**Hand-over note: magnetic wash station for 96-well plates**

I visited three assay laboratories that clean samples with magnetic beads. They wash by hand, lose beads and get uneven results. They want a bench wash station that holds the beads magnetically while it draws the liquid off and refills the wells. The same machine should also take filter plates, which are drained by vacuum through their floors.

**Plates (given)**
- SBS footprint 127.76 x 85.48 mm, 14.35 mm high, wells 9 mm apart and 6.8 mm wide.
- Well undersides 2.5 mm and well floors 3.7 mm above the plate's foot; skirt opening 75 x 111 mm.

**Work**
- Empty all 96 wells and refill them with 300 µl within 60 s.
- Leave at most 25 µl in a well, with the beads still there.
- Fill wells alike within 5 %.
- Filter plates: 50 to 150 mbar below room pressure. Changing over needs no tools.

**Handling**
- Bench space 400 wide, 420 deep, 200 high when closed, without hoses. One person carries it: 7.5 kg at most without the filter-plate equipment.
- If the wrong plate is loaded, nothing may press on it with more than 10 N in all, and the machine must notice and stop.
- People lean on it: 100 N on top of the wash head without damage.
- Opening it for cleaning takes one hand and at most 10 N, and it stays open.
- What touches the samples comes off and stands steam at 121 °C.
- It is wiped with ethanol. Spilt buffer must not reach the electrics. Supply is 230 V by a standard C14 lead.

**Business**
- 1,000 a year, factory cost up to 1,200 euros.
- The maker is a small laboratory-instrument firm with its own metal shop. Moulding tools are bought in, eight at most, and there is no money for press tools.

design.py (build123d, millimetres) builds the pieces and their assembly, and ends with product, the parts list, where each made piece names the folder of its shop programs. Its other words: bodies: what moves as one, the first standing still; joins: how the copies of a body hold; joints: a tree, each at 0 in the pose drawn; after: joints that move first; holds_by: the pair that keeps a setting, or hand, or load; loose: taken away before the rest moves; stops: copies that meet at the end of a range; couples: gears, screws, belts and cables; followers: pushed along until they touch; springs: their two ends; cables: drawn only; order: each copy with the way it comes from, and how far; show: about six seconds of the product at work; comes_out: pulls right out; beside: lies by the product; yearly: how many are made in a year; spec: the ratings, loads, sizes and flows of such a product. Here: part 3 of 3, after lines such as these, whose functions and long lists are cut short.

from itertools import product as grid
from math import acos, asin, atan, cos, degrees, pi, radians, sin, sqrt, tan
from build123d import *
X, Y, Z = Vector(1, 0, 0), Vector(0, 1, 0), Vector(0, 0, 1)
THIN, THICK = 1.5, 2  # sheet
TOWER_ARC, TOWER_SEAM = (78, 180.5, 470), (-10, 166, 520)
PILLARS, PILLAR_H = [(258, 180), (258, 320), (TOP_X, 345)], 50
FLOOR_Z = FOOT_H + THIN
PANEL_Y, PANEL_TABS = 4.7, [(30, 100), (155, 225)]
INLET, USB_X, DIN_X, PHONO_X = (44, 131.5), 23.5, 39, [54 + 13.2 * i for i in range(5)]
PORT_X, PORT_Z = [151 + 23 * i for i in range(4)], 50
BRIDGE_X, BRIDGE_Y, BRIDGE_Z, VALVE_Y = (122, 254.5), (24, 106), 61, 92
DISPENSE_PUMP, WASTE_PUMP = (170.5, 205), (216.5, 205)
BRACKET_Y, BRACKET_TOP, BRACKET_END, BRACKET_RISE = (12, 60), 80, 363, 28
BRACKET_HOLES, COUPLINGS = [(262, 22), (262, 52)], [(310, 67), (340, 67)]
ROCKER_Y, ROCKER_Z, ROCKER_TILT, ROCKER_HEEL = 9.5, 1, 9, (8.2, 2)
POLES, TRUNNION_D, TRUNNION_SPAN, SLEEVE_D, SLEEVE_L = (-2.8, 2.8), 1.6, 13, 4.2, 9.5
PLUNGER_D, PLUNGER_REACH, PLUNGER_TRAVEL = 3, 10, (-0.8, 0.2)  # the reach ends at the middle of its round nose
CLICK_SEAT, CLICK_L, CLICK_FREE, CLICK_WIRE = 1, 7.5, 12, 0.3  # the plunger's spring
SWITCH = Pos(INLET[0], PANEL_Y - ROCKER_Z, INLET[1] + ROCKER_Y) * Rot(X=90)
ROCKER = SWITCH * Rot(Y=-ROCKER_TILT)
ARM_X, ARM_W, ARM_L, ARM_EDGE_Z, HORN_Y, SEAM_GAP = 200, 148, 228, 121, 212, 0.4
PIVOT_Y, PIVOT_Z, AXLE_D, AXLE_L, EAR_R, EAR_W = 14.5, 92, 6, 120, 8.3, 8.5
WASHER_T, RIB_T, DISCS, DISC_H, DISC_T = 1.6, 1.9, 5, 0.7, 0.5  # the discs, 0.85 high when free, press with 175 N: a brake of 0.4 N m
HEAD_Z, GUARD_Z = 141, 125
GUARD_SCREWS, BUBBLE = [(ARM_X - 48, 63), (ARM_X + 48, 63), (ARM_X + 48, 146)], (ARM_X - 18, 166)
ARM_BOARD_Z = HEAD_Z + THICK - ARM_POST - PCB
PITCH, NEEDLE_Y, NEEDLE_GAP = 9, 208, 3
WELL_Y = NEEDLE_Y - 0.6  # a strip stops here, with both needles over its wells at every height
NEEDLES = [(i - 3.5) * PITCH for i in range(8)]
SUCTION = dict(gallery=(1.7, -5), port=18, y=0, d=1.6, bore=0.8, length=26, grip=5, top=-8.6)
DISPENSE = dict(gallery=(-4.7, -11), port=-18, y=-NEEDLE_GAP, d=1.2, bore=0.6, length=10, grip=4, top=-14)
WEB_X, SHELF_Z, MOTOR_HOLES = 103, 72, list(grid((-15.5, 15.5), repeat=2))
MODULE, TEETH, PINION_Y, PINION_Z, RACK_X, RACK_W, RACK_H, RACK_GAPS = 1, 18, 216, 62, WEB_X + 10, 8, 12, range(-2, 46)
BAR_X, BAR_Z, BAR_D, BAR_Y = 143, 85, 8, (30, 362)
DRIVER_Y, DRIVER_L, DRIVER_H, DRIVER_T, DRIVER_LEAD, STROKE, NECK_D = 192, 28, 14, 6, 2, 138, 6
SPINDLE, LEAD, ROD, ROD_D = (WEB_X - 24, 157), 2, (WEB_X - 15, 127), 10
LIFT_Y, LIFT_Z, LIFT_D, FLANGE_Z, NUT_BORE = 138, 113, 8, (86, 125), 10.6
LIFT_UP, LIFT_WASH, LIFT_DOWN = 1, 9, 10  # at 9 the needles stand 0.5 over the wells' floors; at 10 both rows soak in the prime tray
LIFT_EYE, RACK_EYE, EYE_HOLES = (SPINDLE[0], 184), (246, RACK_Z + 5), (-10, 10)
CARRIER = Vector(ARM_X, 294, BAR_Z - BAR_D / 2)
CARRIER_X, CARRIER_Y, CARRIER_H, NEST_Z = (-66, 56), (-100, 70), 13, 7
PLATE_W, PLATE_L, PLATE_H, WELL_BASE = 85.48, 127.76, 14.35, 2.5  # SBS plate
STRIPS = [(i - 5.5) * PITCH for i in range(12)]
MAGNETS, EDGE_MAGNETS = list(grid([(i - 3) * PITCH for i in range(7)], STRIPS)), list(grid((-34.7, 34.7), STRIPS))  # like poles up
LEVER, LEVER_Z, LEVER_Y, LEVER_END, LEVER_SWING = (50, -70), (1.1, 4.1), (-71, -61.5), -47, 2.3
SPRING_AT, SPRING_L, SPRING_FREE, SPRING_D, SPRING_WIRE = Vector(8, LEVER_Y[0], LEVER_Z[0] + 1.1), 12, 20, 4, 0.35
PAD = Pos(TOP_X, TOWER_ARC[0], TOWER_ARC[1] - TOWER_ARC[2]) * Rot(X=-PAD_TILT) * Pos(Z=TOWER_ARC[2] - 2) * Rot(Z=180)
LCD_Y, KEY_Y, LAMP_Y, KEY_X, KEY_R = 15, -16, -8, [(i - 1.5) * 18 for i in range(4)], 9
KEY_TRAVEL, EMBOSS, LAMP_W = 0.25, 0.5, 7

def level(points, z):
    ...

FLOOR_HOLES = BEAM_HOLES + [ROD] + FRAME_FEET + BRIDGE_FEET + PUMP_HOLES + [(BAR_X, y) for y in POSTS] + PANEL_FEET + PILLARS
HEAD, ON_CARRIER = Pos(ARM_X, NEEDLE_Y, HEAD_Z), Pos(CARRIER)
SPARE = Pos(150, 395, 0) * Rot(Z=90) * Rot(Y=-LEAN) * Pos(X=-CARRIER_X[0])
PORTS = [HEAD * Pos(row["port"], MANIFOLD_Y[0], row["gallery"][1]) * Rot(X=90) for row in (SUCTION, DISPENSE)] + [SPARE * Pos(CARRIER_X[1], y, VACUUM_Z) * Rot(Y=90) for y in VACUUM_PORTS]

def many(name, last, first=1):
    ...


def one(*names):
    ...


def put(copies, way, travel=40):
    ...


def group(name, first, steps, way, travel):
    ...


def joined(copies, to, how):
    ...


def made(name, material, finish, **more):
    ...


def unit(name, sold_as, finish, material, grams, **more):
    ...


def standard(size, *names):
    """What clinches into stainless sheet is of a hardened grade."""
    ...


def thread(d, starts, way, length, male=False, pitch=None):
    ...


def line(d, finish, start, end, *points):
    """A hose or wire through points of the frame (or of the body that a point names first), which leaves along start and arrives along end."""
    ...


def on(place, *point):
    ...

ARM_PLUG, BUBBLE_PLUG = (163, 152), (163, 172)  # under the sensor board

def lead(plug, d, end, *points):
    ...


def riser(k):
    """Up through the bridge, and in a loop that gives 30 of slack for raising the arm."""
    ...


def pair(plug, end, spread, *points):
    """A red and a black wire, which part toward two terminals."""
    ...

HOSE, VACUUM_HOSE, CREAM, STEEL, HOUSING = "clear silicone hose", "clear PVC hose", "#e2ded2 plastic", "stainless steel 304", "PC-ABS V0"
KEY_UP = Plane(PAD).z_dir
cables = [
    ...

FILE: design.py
    lead("lift eye", 3, X, (44, 125, 44), (44, 172, 76), (LIFT_EYE[0] - 13, LIFT_EYE[1], SHELF_Z + 3)),
    lead("rack eye", 3, -Y, (40, 128, 32), (76, 255, 30), (WEB_X + 2, 266, 66), (WEB_X + 5, RACK_EYE[0] + 3.5, RACK_EYE[1] - 10)),
    lead("arm", 4, Z, (80, 60, 56), (124, 17, 52), (140, 22, 55), (162, 28, 54), *riser(0), ("arm", 171, 110, 134), ("arm", 173, 156, 130), ("arm", 170, 159, 119), ("arm", 164, 154, 118), ("arm", *ARM_PLUG, ARM_BOARD_Z)),
    line(3, "grey PVC cable", -Z, -Y, ("arm", *BUBBLE_PLUG, ARM_BOARD_Z), ("arm", 166, 176, 119), ("arm", 173, 180, 128), ("arm", BUBBLE[0] - 9, BUBBLE[1] + 3.5, HEAD_Z - 4)),
    lead("dispense", 4, X, (100, 111, 42), (128, 118, 42), (134, 160, 38), (134, 222, 34), (DISPENSE_PUMP[0] - 21, DISPENSE_PUMP[1] + 40, FLOOR_Z + 23)),
    *pair("waste", -Y, 8, (122, 116, 34), (130, 170, 22), (134, 262, 18), (200, 298, 26), (WASTE_PUMP[0], WASTE_PUMP[1] + 78, FLOOR_Z + 21)),
    *[wire for k, x in enumerate(PORT_X) for wire in pair(f"valve {k + 1}", -Y, 2.5, (117, 106, 36 + 2 * k), (128, 114 + 2 * k, 32), (x - 8, 117 + 3 * k, 30), (x, VALVE_Y + 14, BRIDGE_Z - THIN - 30))],
]

DIP = -4.7  # the arm's angle with the lift pin at its lowest
RACK_RATIO = -pi * MODULE * TEETH / 360
FIRST_STRIP = WELL_Y - CARRIER.Y - STRIPS[0]
wash = [{"move": {"spindle": LIFT_WASH * 360 / LEAD}, "seconds": 0.5}, {"move": {"spindle": 0}, "seconds": 0.4}]
floor_screws = iter(many("Floor screw", len(FLOOR_HOLES)))
magnets = many("Magnet", len(MAGNETS)) + many("Edge magnet", len(EDGE_MAGNETS))
poles = list(enumerate(POLES, 1))
INLET_UNIT = f"IEC C14 inlet with two-pole rocker switch, 10 A 250 V, snap-in, 30 N mm (toggle coils: wire {CLICK_WIRE}, free length {CLICK_FREE}, 0.45 N/mm)"


def from_below(count):
    return put([next(floor_screws) for _ in range(count)], -Z)


def onto_axle(copy, along=0):
    return {"put": [copy], "path": [-along * X] * bool(along) + [Vector(0, 12, 0), Vector(0, 1, 6.5), 68 * Y, 160 * X]}


# Set screws, and the screws of motors, pumps and supply, go in with thread-locking compound
product = {
    "name": "Magnetic microplate wash station",
    "yearly": 1000,
    "pieces": {
        **made("Casing", HOUSING, "#b9aa90 plastic"), **made("Tower top", HOUSING, CREAM), **made("Arm", HOUSING, CREAM), **made("Arm cover", HOUSING, CREAM),
        **made("Prime tray", "PP", "black plastic"), **made("Centring lever", "acetal (POM)", "white plastic"),
        **made("Chassis", STEEL, "stainless steel"), **made("Rear panel", STEEL, "stainless steel"), **made("Valve bridge", STEEL, "stainless steel"),
        **made("Drive frame", STEEL, "stainless steel"), **made("Head plate", STEEL, "stainless steel"), **made("Locating frame", "aluminium 6061-T6", "aluminium"),
        **made("Guard", "aluminium 5052-H32", "black paint"), **made("Coupling bracket", "structural steel S355", "#3a444a paint"), **made("Keypad plate", "aluminium 5052-H32", "aluminium"),
        **made("Keypad foil", "PET", "#c4c7c4 plastic", flexible=True), **made("Display window", "PC", "clear"), **made("Lamp window", "PC", "clear"), **made("Carrier seal", "silicone", "black rubber"),
        **made("Controller board", "FR4", "green"), **made("Key board", "FR4", "green"), **made("Sensor board", "FR4", "green"),
        **made("Cross beam", "aluminium 6061-T6", "aluminium"), **made("Rack guide", "acetal (POM)", "white plastic"), **made("Axle", "stainless steel 303", "stainless steel"),
        **made("Slide liner", "PTFE slideway liner", "dark grey plastic"),
        **made("Hinge block", "aluminium 6061-T6", "black anodised"), **made("Magnetic carrier", "aluminium 6061-T6", "black anodised"),
        **made("Vacuum carrier", "aluminium 6061-T6", "black anodised"), **made("Manifold", "PPSU", "#b8743a plastic"),
        **made("Driver", "acetal (POM)", "black plastic"), **made("Lift flange", "acetal (POM)", "black plastic"), **made("Rack", "acetal (POM)", "black plastic"),

        **made("Pinion", "brass C360", "brass"), **made("Glide", "acetal (POM)", "white plastic"), **made("Guide bar", "stainless steel 303", "stainless steel"),
        **made("Bar post", "stainless steel 303", "stainless steel"), **made("Lift rod", "stainless steel 303", "stainless steel"), **made("Centring pin", "stainless steel 303", "stainless steel"),
        **made("Suction needle", "stainless steel 316", "stainless steel"), **made("Dispense needle", "stainless steel 316", "stainless steel"), **made("Lever spring", STEEL, "stainless steel"),
        **standard("ISO7045 M3x6", "Foot screw", "Floor screw", "Board screw", "Motor screw", "Shelf screw", "Web screw", "Valve screw", "Guard screw", "Sensor screw", "Sensor board screw", "Holder screw", "Bracket screw"),
        **standard("ISO7045 M3x4", "Supply screw"), **standard("ISO7045 M3x10", "Nut screw", "Guide screw"), **standard("ISO7045 M3x16", "Rack screw"), **standard("ISO7045 M2.5x6", "Keypad screw"),
        **standard("ISO7380 M3x12", "Top screw"), **standard("ISO7380 M3x8", "Rear screw"), **standard("ISO7089 M3", "Rear washer", "Lever washer", "Supply washer"),
        **standard("ISO4762 M4x22", "Hinge screw"), **standard("ISO4762 M2.5x10", "Bar screw"), **standard("ISO4762 M3x22", "Manifold screw"),
        **standard("ISO4026 M3x5", "Pinion screw"), **standard("ISO4026 M3x6", "Axle screw"), **standard("ISO4026 M4x8", "Lift pin screw"), **standard("ISO4762 M5x10", "Gallery plug"),
        **standard("TAPPING 2.9x22", "Cover screw"), **standard("TAPPING 2.9x9.5", "Lever screw"), **standard("ISO4032 M4", "Earth nut"), **standard("ISO10511 M4", "Pin nut"), **standard("ISO4035 M6", "Union nut"),
        **standard("CLINCH M3", "Chassis nut", "Frame nut", "Bridge nut", "Tab nut", "Panel nut", "Head nut"), **standard("CLINCH M4", "Hinge nut"),
        **standard("STANDOFF M3x8", "Board standoff"), **standard("STANDOFF M3x18", "Guard standoff"), **standard("STANDOFF M3x14", "Sensor standoff"),
        **standard("STANDOFF M2.5x10", "Keypad standoff"), **standard("STUD M4x12", "Earth stud"),
        **standard("DIN6799 8", "Rod clip"), **standard("DIN6799 5", "Axle clip"), **standard("ISO7040 M6", "Axle nut"),
        "Friction washer": {"bought": "NYLON M6"}, **unit("Disc spring", "stainless disc spring 12.5 x 6.2 x 0.5, 0.85 high when free", "stainless steel", "stainless spring steel 301", 0.36, flexible=True),
        **unit("Axle washer", "stainless washer 6.4 x 18 x 1.6, ISO 7093", "stainless steel", "stainless steel 316", 2.8),
        **unit("Frame screw", "countersunk screw M2.5 x 8, head 4.7, ISO 14581", "stainless steel", "stainless steel 316", 0.3, threads=thread(2.5, [(0, 0, -1.25)], -Z, 6.75, True, 0.45)),
        **unit("Lift pin", "hardened dowel pin 8 m6 x 90, stainless, ISO 8734", "ground steel", "stainless steel 420", 35),
        **unit("Manifold pin", "grooved pin 3 x 8, grooves on half its length, stainless, ISO 8745", "stainless steel", "stainless steel 316", 0.4),
        **unit("Gallery seal", "hard sealing washer 5 x 8 x 1, PTFE", "white plastic", "PTFE", 0.07), **unit("Port seal", "hard sealing washer 5 x 8 x 1, PTFE", "white plastic", "PTFE", 0.07),
        "Insert": {"bought": "INSERT M3x4"}, "Magnet": {"bought": "MAGNET 4x5"}, "Edge magnet": {"bought": "MAGNET 3x5"},
        **unit("Foot", "rubber foot 15 x 8, screw hole M3, 5 kg", "black rubber", "rubber", 1.6),
        **unit("Pillar", "male-female hexagon standoff M3 x 50 + 6, 5.5 across flats, brass", "nickel", "brass", 11, threads=thread(3, [(0, 0, -0.75)], -Z, 5.25, True) + thread(3, [(0, 0, PILLAR_H)], -Z, 6)),
        **unit("Earth lug", "crimp ring terminal M4, bare", "tin", "copper", 0.6), **unit("Lock washer", "toothed washer for an M4 earth stud", "stainless steel", STEEL, 0.15),
        **unit("Power supply", "enclosed power supply 24 V 50 W, 2.2 A, 99 x 82 x 30, with input fuse", "aluminium", "aluminium", 230, threads=thread(3, level(grid((-37, 37), (-31, 31)), 0), Z, 3)),
        **unit("Fuse holder", "covered fuse holder with fuse 5 x 20, T 2 A 250 V, tabs 4.8", "black plastic", "PBT-GF30 V0", 6, threads=thread(3, [(0, 0, 0)], Z, 5.5)),
        **unit("Mains inlet", INLET_UNIT, "black plastic", "PA6 V0", 22), **unit("Rocker", INLET_UNIT, "black plastic", "PC", 1.5),
        **unit("Rocker plunger", INLET_UNIT, "white plastic", "PA6 V0", 0.04), **unit("Contact blade", INLET_UNIT, "silver", "brass C260", 0.2),
        **unit("Rocker spring", INLET_UNIT, "stainless steel", "stainless spring steel 301", 0.05),
        **unit("USB socket", "USB type B board socket", "nickel", "brass", 3), **unit("DIN socket", "mini-DIN board socket, 6 poles", "black plastic", "PBT-GF30", 4),
        **unit("Phono socket", "phono board socket", "nickel", "brass", 3), **unit("Pressure sensor", "absolute pressure sensor MPXH6115AC6U, 15 to 115 kPa, 5 V, with port", "black plastic", "PPS-GF40", 0.5),
        **unit("Transport motor", "hybrid stepper motor NEMA 17, 34 long, 1.3 A, 0.26 N m, with socket", "black paint", "steel", 216, threads=thread(3, level(MOTOR_HOLES, 0), -Z, 4.5)),
        **unit("Motor shaft", "hybrid stepper motor NEMA 17, 34 long, 1.3 A, 0.26 N m, with socket", "ground steel", "stainless steel 303", 4),
        **unit("Lift motor", "lead screw stepper motor 17 x 34, Tr8 x 2, 70 long, 0.26 N m", "black paint", "steel", 214, threads=thread(3, level(MOTOR_HOLES, 0), -Z, 4.5)),
        **unit("Spindle", "lead screw stepper motor 17 x 34, Tr8 x 2, 70 long, 0.26 N m", "rolled steel", STEEL, 28, threads=thread(8, [(0, 0, 3)], Z, 67, True, LEAD)),
        **unit("Spindle nut", "flanged nut Tr8 x 2", "brass", "brass", 14, threads=thread(8, [(0, 0, -11.5)], Z, 15, pitch=LEAD)),
        **unit("Light barrier", "slotted light barrier 5 V, slot 14", "black plastic", "PC", 3, threads=thread(3, [(x, 0, 0) for x in EYE_HOLES], Z, 6)),
        **unit("Lift barrier", "slotted light barrier 5 V, slot 14, 14 deep", "black plastic", "PC", 3, threads=thread(3, [(x, 0, 0) for x in EYE_HOLES], Z, 6)),
        **unit("Contact barrier", "slotted light barrier 5 V, slot 14, 11 deep, for boards", "black plastic", "PC", 3),
        **unit("Sensor filter", "hydrophobic in-line filter 13 mm, PTFE 0.2 um, hose 3 mm", "white plastic", "PP", 1.5),
        **unit("Bubble sensor", "optical bubble sensor 5 V for 5 mm hose", "black plastic", "PC", 4, threads=thread(3, [(x, 0, 0) for x in EYE_HOLES], Z, 6)),
        **unit("Valve", "diaphragm solenoid valve 2/2, normally shut, 24 V 2 W", "black plastic", "PVDF", 55, threads=thread(3, [(d, d, 0) for d in (-6, 6)], -Z, 6)),
        **unit("Dispense pump", "diaphragm metering pump with stepper motor and socket, 24 V 5 W, 0.4 ml a turn, 120 ml/min, 0.5 bar", "grey plastic", "PP", 280, threads=thread(3, [(x, 0, 0) for x in (-10, 10)], Z, 6)),
        **unit("Waste pump", "diaphragm pump for liquid and air 24 V 12 W, 5 l/min of air, -500 mbar", "grey plastic", "PP", 290, threads=thread(3, [(x, 0, 0) for x in (-10, 10)], Z, 6)),
        **unit("Hose Y", "Y hose connector for 3 mm hose", "white plastic", "PP", 0.4),
        **unit("Hose connector", "hose barb fitting M5 with long thread, hose 3 mm, PVDF", "white plastic", "PVDF", 0.6, threads=thread(5, [(0, 0, 0)], -Z, 10.8, True)),
        **unit("Vacuum connector", "hose barb fitting M5 with long thread, hose 3 mm, PVDF", "white plastic", "PVDF", 0.6, threads=thread(5, [(0, 0, 0)], -Z, 10.8, True)),
        **unit("Inlet union", "bulkhead hose union M6, hose 3 mm, PVDF", "black plastic", "PVDF", 0.7, threads=thread(6, [(0, 0, 0)], -Z, 6, True)),
        **unit("Coupling insert", "plug of the quick coupling, hose 3 mm", "white plastic", "acetal (POM)", 1.8),
        **unit("Grommet", "rubber grommet for an 8 mm hole, 8 x 5, 1.5 mm panel", "black rubber", "rubber", 0.5, flexible=True),
        **unit("Waste grommet", "rubber grommet for a 12 mm hole, 12 x 8, 1.5 mm panel", "black rubber", "rubber", 0.9, flexible=True),
        **unit("Hole plug", "hole plug 8 mm, flat head 10", "black plastic", "PA6", 0.3),
        **unit("Display", "character LCD module 1602, 16 x 2, 80 x 36, 5 V", "#7da33a, lit", "glass", 33), **unit("Power LED", "LED 3 mm green, 2 V 0.02 W, on long leads", "green, lit", "epoxy", 0.2),
        **unit("Key switch", "tactile switch 6 x 6 x 10.5, surface mount, 2.6 N", "black plastic", "PA6", 0.2), **unit("Switch plunger", "tactile switch 6 x 6 x 10.5, surface mount, 2.6 N", "black plastic", "PA6", 0.09),
        **unit("Microplate", "microplate, 96 flat wells", "black plastic", "PS medical", 50, prop=True),
        **unit("Violet coupling", "bulkhead quick coupling with valve, hose 3 mm, violet", "#8f5fc8 plastic", "acetal (POM)", 6, threads=thread(12.7, [(0, 0, -THICK)], Z, 11.5, True, 1.06)),
        **unit("Red coupling", "bulkhead quick coupling with valve, hose 3 mm, red", "#e8281c plastic", "acetal (POM)", 6, threads=thread(12.7, [(0, 0, -THICK)], Z, 11.5, True, 1.06)),
        **unit("Coupling latch", "thumb latch of the quick coupling", "stainless steel", STEEL, 1.5), **unit("Coupling nut", "panel nut 1/2-24", "nickel", "brass", 3, threads=thread(12.7, [(0, 0, 0)], Z, 3.5, pitch=1.06)),
        **unit("USB A plug", "USB cable, A end", "black plastic", "PVC", 6), **unit("USB A shell", "USB cable, A end", "nickel", STEEL, 1),
        **unit("USB B plug", "USB cable, B end", "black plastic", "PVC", 6), **unit("USB B shell", "USB cable, B end", "nickel", STEEL, 1),
    },
    "bodies": {
        "frame": one("Chassis"),
        "pinion": one("Motor shaft", "Pinion", "Pinion screw"),
        "driver": one("Driver", "Rack") + many("Rack screw", 2),
        "carrier": one("Magnetic carrier", "Prime tray", "Slide liner") + magnets + many("Glide", 3),
        "lever": one("Centring lever", "Lever washer", "Lever screw"),
        "plate": one("Microplate"),
        "spindle": one("Spindle"),
        "lift": one("Lift flange", "Spindle nut", "Lift pin", "Lift pin screw") + many("Nut screw", 4),
        "arm": one("Arm", "Arm cover", "Head plate", "Guard", "Bubble sensor", "Sensor board", "Contact barrier", "Manifold") + [copy for name, count in (
            ("Cover screw", 6), ("Guard standoff", 3), ("Guard screw", 3), ("Sensor screw", 2), ("Sensor standoff", 2), ("Sensor board screw", 2), ("Head nut", 2), ("Manifold pin", 2), ("Manifold screw", 2),
            ("Suction needle", 8), ("Dispense needle", 8), ("Gallery seal", 4), ("Gallery plug", 4), ("Port seal", 2), ("Hose connector", 2)) for copy in many(name, count)],
        "rocker": one("Rocker") + many("Rocker spring", 2),
        **{f"plunger {k}": [f"Rocker plunger-{k}"] for k, _ in poles},
        **{f"key {k}": [f"Switch plunger-{k}"] for k in range(1, 5)},
    },
    "joins": [
        *joined(many("Chassis nut", 6) + many("Board standoff", 4) + one("Earth stud"), "Chassis", "press"), *joined(many("Frame nut", 3), "Drive frame", "press"),
        *joined(many("Bridge nut", 4) + many("Hinge nut", 2), "Valve bridge", "press"), *joined(many("Tab nut", 4) + many("Panel nut", 3) + ["Earth stud-2"], "Rear panel", "press"),
        *joined(one("Mains inlet", "Waste grommet") + many("Grommet", 2) + many("Hole plug", 2), "Rear panel", "snap"), *joined(many("Grommet", 5, 3), "Valve bridge", "snap"),
        *joined(one("USB socket", "DIN socket", "Pressure sensor") + many("Phono socket", 5), "Controller board", "solder"),
        *joined(many("Insert", 2), "Casing", "press"), ["Insert-3", "Tower top-1", "press"],  # knurled and melted in
        ["Rod clip-1", "Lift rod-1", "snap"], ["Axle clip-1", "Axle-1", "snap"], ["Contact barrier-1", "Sensor board-1", "solder"],
        ["Keypad plate-1", "Tower top-1", "glue"], ["Keypad foil-1", "Keypad plate-1", "glue"], *joined(one("Display window", "Lamp window"), "Keypad foil", "glue"),
        *joined(many("Keypad standoff", 8), "Keypad plate", "press"), *joined(many("Key switch", 4) + one("Power LED"), "Key board", "solder"),
        *joined(many("Guard standoff", 3) + many("Sensor standoff", 2) + many("Head nut", 2), "Head plate", "press"), *joined(many("Suction needle", 8) + many("Dispense needle", 8) + many("Manifold pin", 2), "Manifold", "press"),
        *joined(magnets + one("Slide liner"), "Magnetic carrier", "glue"), *joined(many("Glide", 3), "Magnetic carrier", "press"), ["Prime tray-1", "Magnetic carrier-1", "rests"],
        *joined(many("Glide", 6, 4), "Vacuum carrier", "press"), ["Prime tray-2", "Vacuum carrier-1", "rests"], ["Slide liner-2", "Vacuum carrier-1", "glue"],
        ["Coupling latch-1", "Violet coupling-1", "snap"], ["Coupling latch-2", "Red coupling-1", "snap"],  # they come with the couplings and slide in them
    ],
    "joints": [
        {"name": "pinion", "type": "hinge", "on": "frame", "moves": "pinion", "at": [RACK_X, PINION_Y, PINION_Z], "axis": X, "range": [0, -STROKE / RACK_RATIO]},
        {"name": "transport", "type": "slide", "on": "frame", "moves": "driver", "at": [BAR_X, DRIVER_Y, BAR_Z], "axis": Y, "range": [-STROKE, 0]},
        {"name": "carrier", "type": "slide", "on": "driver", "moves": "carrier", "at": CARRIER, "axis": Z, "range": [0, 25], "after": {"arm": 90}, "comes_out": True, "holds_by": "hand"},
        {"name": "lever", "type": "hinge", "on": "carrier", "moves": "lever", "at": on(ON_CARRIER, *LEVER), "axis": -Z, "range": [0, LEVER_SWING]},
        {"name": "plate", "type": "slide", "on": "carrier", "moves": "plate", "at": CARRIER + Z * NEST_Z, "axis": Z, "range": [0, 110], "loose": True},
        {"name": "spindle", "type": "hinge", "on": "frame", "moves": "spindle", "at": [*SPINDLE, SHELF_Z], "axis": Z, "range": [-LIFT_UP * 360 / LEAD, LIFT_DOWN * 360 / LEAD]},
        {"name": "lift", "type": "slide", "on": "frame", "moves": "lift", "at": [*ROD, LIFT_Z], "axis": Z, "range": [-LIFT_DOWN, LIFT_UP]},
        {"name": "arm", "type": "hinge", "on": "frame", "moves": "arm", "at": [ARM_X, PIVOT_Y, PIVOT_Z], "axis": X, "range": [DIP, 90], "holds_by": one("Friction washer", "Arm")},
        {"name": "mains", "type": "hinge", "on": "frame", "moves": "rocker", "at": SWITCH.position, "axis": Z, "range": [0, 2 * ROCKER_TILT], "holds_by": one("Rocker plunger", "Contact blade")},
        *[{"name": f"plunger {k}", "type": "slide", "on": "rocker", "moves": f"plunger {k}", "at": on(ROCKER, 0, y, -SLEEVE_L), "axis": -Plane(ROCKER).z_dir, "range": PLUNGER_TRAVEL} for k, y in poles],
        *[{"name": f"key {k + 1}", "type": "slide", "on": "frame", "moves": f"key {k + 1}", "at": on(PAD, x, KEY_Y), "axis": -KEY_UP, "range": [0, KEY_TRAVEL]} for k, x in enumerate(KEY_X)],
    ],
    "stops": [
        {"joint": "lever", "at": LEVER_SWING, "between": one("Centring lever", "Magnetic carrier")},
        {"joint": "transport", "at": -STROKE, "between": ["Driver-1", "Bar post-1"]}, {"joint": "transport", "at": 0, "between": ["Driver-1", "Bar post-2"]},
        {"joint": "lift", "at": -LIFT_DOWN, "between": one("Lift flange", "Lift rod")}, {"joint": "lift", "at": LIFT_UP, "between": one("Lift flange", "Rod clip")},
        {"joint": "arm", "at": 90, "between": one("Arm", "Hinge block")}, {"joint": "carrier", "at": 0, "between": one("Slide liner", "Guide bar")},
        *[{"joint": "mains", "at": end, "between": one("Rocker", "Mains inlet")} for end in (0, 2 * ROCKER_TILT)],
    ],
    "couples": [{"follows": "transport", "drive": "pinion", "ratio": RACK_RATIO, "between": one("Rack", "Pinion")},
                {"follows": "lift", "drive": "spindle", "ratio": -LEAD / 360, "between": one("Spindle nut", "Spindle")}],
    "followers": [{"joint": "arm", "between": one("Head plate", "Lift pin"), "toward": -1},  # its weight overcomes the brake up to 35 degrees; higher, it stays where a hand leaves it
                  *[{"joint": f"plunger {k}", "between": [f"Rocker plunger-{k}", f"Contact blade-{k}"], "toward": 1} for k, _ in poles],
                  {"joint": "lever", "between": one("Centring lever", "Centring pin"), "toward": 1}],  # off the pin it closes on the plate at 1.1 degrees, or on its stop if the nest is empty
    "springs": [{"copy": "Lever spring-1", "from": ["carrier", CARRIER + SPRING_AT - SPRING_L * Y], "to": ["lever", CARRIER + SPRING_AT]},
                *[{"copy": f"Rocker spring-{k}", "from": ["rocker", on(ROCKER, 0, y, CLICK_SEAT)], "to": [f"plunger {k}", on(ROCKER, 0, y, CLICK_SEAT - CLICK_L)]} for k, y in poles]],
    "cables": cables,
    "beside": one("Vacuum carrier"),
    "order": [
        {"put": one("Chassis")}, put(many("Chassis nut", 6), Z), put(many("Board standoff", 4), -Z), put("Earth stud", -X), put(many("Foot", 4), -Z), put(many("Foot screw", 4), -Z),
        {"group": "board", "steps": [{"put": one("Controller board")}, put(one("USB socket", "DIN socket", "Pressure sensor") + many("Phono socket", 5), Z)]},
        {"put": ["@board"], "path": [5 * Z, -130 * Y]}, put(many("Board screw", 4), Z, 20),
        put("Power supply", X), put(many("Supply washer", 4), -X), put(many("Supply screw", 4), -X), put("Fuse holder", X), put("Holder screw", -X),
        *[put([f"{name}-{k}"], X) for k in (1, 2) for name in ("Earth lug", "Lock washer", "Earth nut")],
        {"put": one("Cross beam"), "path": [20 * Z, 280 * X]}, from_below(4), put("Lift rod", Z), from_below(1),
        *group("drives", "Drive frame", [
            put(many("Frame nut", 3), Z, 10), put(one("Transport motor", "Motor shaft"), -X), put(many("Motor screw", 4), X), put("Pinion", X), put("Pinion screw", Z),
            put(one("Lift motor", "Spindle"), -Z, 90), put(many("Motor screw", 8, 5), Z), put("Lift barrier", Z), put(many("Shelf screw", 2), -Z),
            put("Light barrier", X), put(many("Web screw", 2), -X), put("Rack", X), put("Rack guide", Z), put(many("Guide screw", 2), -X)], Z, 150),
        from_below(3), put("Lift flange", Z, 70), put("Rod clip", -Y), put("Spindle nut", Z), put(many("Nut screw", 4), Z),
        *group("valves", "Valve bridge", [put(many("Bridge nut", 4), Z, 10), put(many("Hinge nut", 2), -Z, 10), put(many("Valve", 4), -Z, 60), put(many("Valve screw", 8), Z), put(many("Grommet", 5, 3), Z)], Z, 150),
        from_below(4), put("Sensor filter", -Y, 90), put(one("Dispense pump", "Waste pump") + many("Hose Y", 2), Z, 80), from_below(4), put(many("Bar post", 3), Z, 90), from_below(3),
        *group("panel", "Rear panel", [put(many("Tab nut", 4), Z, 10), put(many("Panel nut", 3), Y), put(["Earth stud-2"], -Y), *[put([f"{name}-{k}"], Y) for k in (3, 4) for name in ("Earth lug", "Lock washer", "Earth nut")],
                                       put(one("Mains inlet", "Rocker") + many("Rocker spring", 2) + many("Rocker plunger", 2) + many("Contact blade", 2), -Y),
                                       put(one("Waste grommet") + many("Grommet", 2) + many("Hole plug", 2) + many("Inlet union", 2), -Y), put(many("Union nut", 2), Y)], -Y, 60),
        from_below(4),
        *group("casing", "Casing", [put(many("Insert", 2), -Z), put(many("Pillar", 2), -Z), put("Centring pin", Z), put("Pin nut", -Z)], Z, 180), from_below(2),
        put("Hinge block", Z), put(many("Hinge screw", 2), Z), put(many("Rear washer", 5, 2), -Y), put(many("Rear screw", 4), -Y),
        put("Driver", X, 50), put("Guide bar", Y, 340), put(many("Bar screw", 3), Z), put(many("Rack screw", 2), Z), put("Lift pin", X, 100), put("Lift pin screw", Z),
        *group("top", "Tower top", [put(["Insert-3"], -Z), put(["Pillar-3"], -Z), *group("keypad", "Keypad plate", [
            put(many("Keypad standoff", 8), KEY_UP), put("Keypad foil", KEY_UP), put(one("Display window", "Lamp window"), -KEY_UP), put("Display", -KEY_UP),
            *group("keys", "Key board", [put(many("Key switch", 4) + many("Switch plunger", 4) + one("Power LED"), KEY_UP)], -KEY_UP, 30), put(many("Keypad screw", 8), -KEY_UP)], KEY_UP, 40)], Z, 180),
        from_below(1), put("Rear washer", -Y), put("Top screw", -Y),
        *group("carrier", "Magnetic carrier", [put(magnets + one("Slide liner"), -Z), put(many("Glide", 3), -Z), *group("lever", "Centring lever", [put("Lever spring", -Y)], -Z, 40),
                                               put("Lever washer", Z), put("Lever screw", Z), put("Prime tray", Z)], Z, 40),
        *group("arm", "Arm", [put("Arm cover", Z, 80), *group("head", "Head plate", [put(many("Guard standoff", 3) + many("Sensor standoff", 2) + many("Head nut", 2), Z), put("Bubble sensor", -Z), put(many("Sensor screw", 2), Z)], -Z, 80),
                              put(many("Cover screw", 6), -Z), *group("contact", "Sensor board", [put("Contact barrier", -Z)], -Z, 60), put(many("Sensor board screw", 2), -Z), *group("manifold", "Manifold", [
                                  put(many("Suction needle", 8) + many("Dispense needle", 8), -Z), put(many("Manifold pin", 2), Z), put(many("Gallery seal", 2), -X), put(many("Gallery seal", 4, 3), X),
                                  *map(put, [[plug] for plug in many("Gallery plug", 4)], (-X, -X, X, X)), put(many("Port seal", 2), -Y), put(many("Hose connector", 2), -Y)], -Z, 50),
                              put(many("Manifold screw", 2), -Z), put("Guard", -Z, 60), put(many("Guard screw", 3), -Z)], Z, 120),
        onto_axle("Friction washer-2"), put("Axle", X, 140), onto_axle("Axle clip-1"), onto_axle("Friction washer-1", 16), onto_axle("Axle washer-1", 14),
        *[onto_axle(copy, 13) for copy in many("Disc spring", DISCS)], onto_axle("Axle nut-1", 9), {"put": one("Axle screw"), "path": [40 * Y, 70 * X]},
        *group("bracket", "Coupling bracket", [put(one("Violet coupling", "Red coupling"), Y, 30), put(many("Coupling latch", 2), Z), put(many("Coupling nut", 2), -Y)], -Z, 100), put(many("Bracket screw", 2), -Z),
        put("Microplate", Z),
        *group("vacuum", "Vacuum carrier", [put(many("Glide", 6, 4) + ["Slide liner-2"], -Plane(SPARE).z_dir), put(many("Port seal", 4, 3), Plane(SPARE).x_dir), put(many("Vacuum connector", 2), Plane(SPARE).x_dir),
                                            put(["Prime tray-2", "Carrier seal-1"], Plane(SPARE).z_dir), put(many("Locating frame", 2), Plane(SPARE).z_dir), put(many("Frame screw", 4), Plane(SPARE).z_dir)], Z, 40),
        put(many("Coupling insert", 2), Z), put(one("USB A plug", "USB A shell"), Z), put(one("USB B plug", "USB B shell"), Z),
    ],
    "show": [{"light": True, "seconds": 0.3}, {"move": {"key 4": KEY_TRAVEL}, "seconds": 0.2}, {"move": {"key 4": 0}, "seconds": 0.1},
             *[step for strip in (0, 1, 11) for step in ({"move": {"pinion": (FIRST_STRIP - PITCH * strip) / RACK_RATIO}, "seconds": 0.7}, *wash)], {"move": {"pinion": 0}, "seconds": 1}],
    "spec": {
        "size": [None, None, TOWER_ARC[1]], "volts": 230, "watts": 65, "range_c": [15, 35], "meets": ["water", "ethanol"],
        "grams": 6600,  # without the vacuum option
        "mates": [["Magnetic carrier-1", "SBS nest"], ["Microplate-1", "SBS plate"], ["Microplate-1", "wells 96"], ["Suction needle-1", "pitch 9"], ["Magnet-1", "pitch 9"]],
        "wetted": one("Manifold", "Suction needle", "Dispense needle", "Gallery seal", "Gallery plug", "Port seal", "Hose connector", "Inlet union", "Valve", "Hose Y", "Dispense pump", "Waste pump",
                      "Prime tray", "Carrier seal", "Vacuum carrier", "Vacuum connector", "Coupling insert", "Red coupling", "Violet coupling", "Sensor filter"),
        "flows": [{"of": "water", "bar": bar, port: on(at, 0, 0, 10), tip: on(HEAD, NEEDLES[0], row["y"], row["top"] - row["length"] + 1), "bore": row["bore"] - 0.1}
                  for row, at, bar, port, tip in ((DISPENSE, PORTS[1], 0.5, "in", "out"), (SUCTION, PORTS[0], -0.5, "out", "in"))],
        "work": [{"drive": "pinion", "by": "motor", "out": "transport", "travel": STROKE, "newtons": 5, "rated": 130},
                 {"drive": "spindle", "by": "motor", "out": "lift", "travel": LIFT_UP + LIFT_DOWN, "newtons": 10, "rated": 130}],
        "loads": [{"in": "Manifold-1", "bar": 0.5}, {"on": "Arm cover-1", "newtons": 100, "way": -Z, "at": [ARM_X, NEEDLE_Y, 169]},
                  {"on": "Coupling bracket-1", "newtons": 40, "way": -Y, "at": [COUPLINGS[1][0], BRACKET_Y[0], COUPLINGS[1][1]]}],
        "acts": [
            {"act": "raise the arm", "joint": "arm", "from": 0, "to": 90, "grip": "Arm cover-1", "at": [ARM_X, ARM_L - 2, ARM_EDGE_Z], "hold": "Casing-1", "by": ["weight", ["Friction washer-1", "Arm-1"], "Disc spring-1"],
             "curve": [[0, 5.4], [30, 4.1], [64, 1.9], [90, 0.2]], "source": "worked"},
            {"act": "lift", "joint": "carrier", "from": 0, "to": 25, "grip": "Magnetic carrier-1", "at": on(ON_CARRIER, 20, CARRIER_Y[1], 0), "hold": "Casing-1", "by": ["weight"],
             "curve": [[0, 6], [25, 6]], "source": "worked"},
            {"act": "hose on barb", "mate": "hose 3 x 5", "from": 0, "to": 9, "grip": "Inlet union-1", "at": [PORT_X[0], PANEL_Y - 9, PORT_Z], "hold": "Casing-1", "by": ["stretch of the hose"],
             "curve": [[0, 0], [3, 15], [7, 20], [9, 22]], "source": "worked"},
            {"act": "switch on", "joint": "mains", "from": 0, "to": 2 * ROCKER_TILT, "grip": "Rocker-1", "at": [INLET[0] + 5.5, PANEL_Y - 5.7, INLET[1] + ROCKER_Y], "hold": "Casing-1",
             "by": many("Rocker spring", 2) + [[f"Rocker plunger-{k}", f"Contact blade-{k}"] for k, _ in poles],
             "curve": [[0, 30], [6, 24], [9, 5], [10, 0], [12, -12], [18, -16]], "source": "worked"},  # N mm
            {"act": "plate in nest", "joint": "plate", "from": 30, "to": 0, "grip": "Microplate-1", "at": on(ON_CARRIER, PLATE_W / 2 - 1.8, 0, NEST_Z + 9), "hold": "Magnetic carrier-1", "by": ["weight"],
             "curve": [[30, -0.5], [4, -0.5], [0.5, -0.4], [0, 1]], "source": "worked"},
            {"act": "key press", "joint": "key 4", "from": 0, "to": KEY_TRAVEL, "grip": "Switch plunger-4", "at": on(PAD, KEY_X[3], KEY_Y, EMBOSS), "hold": "Casing-1", "by": ["dome of the bought switch", "the foil over it"],
             "curve": [[0, 0.5], [0.15, 3.3], [0.2, 2.6], [KEY_TRAVEL, 3.9]], "source": "worked"},
        ],
    },
}
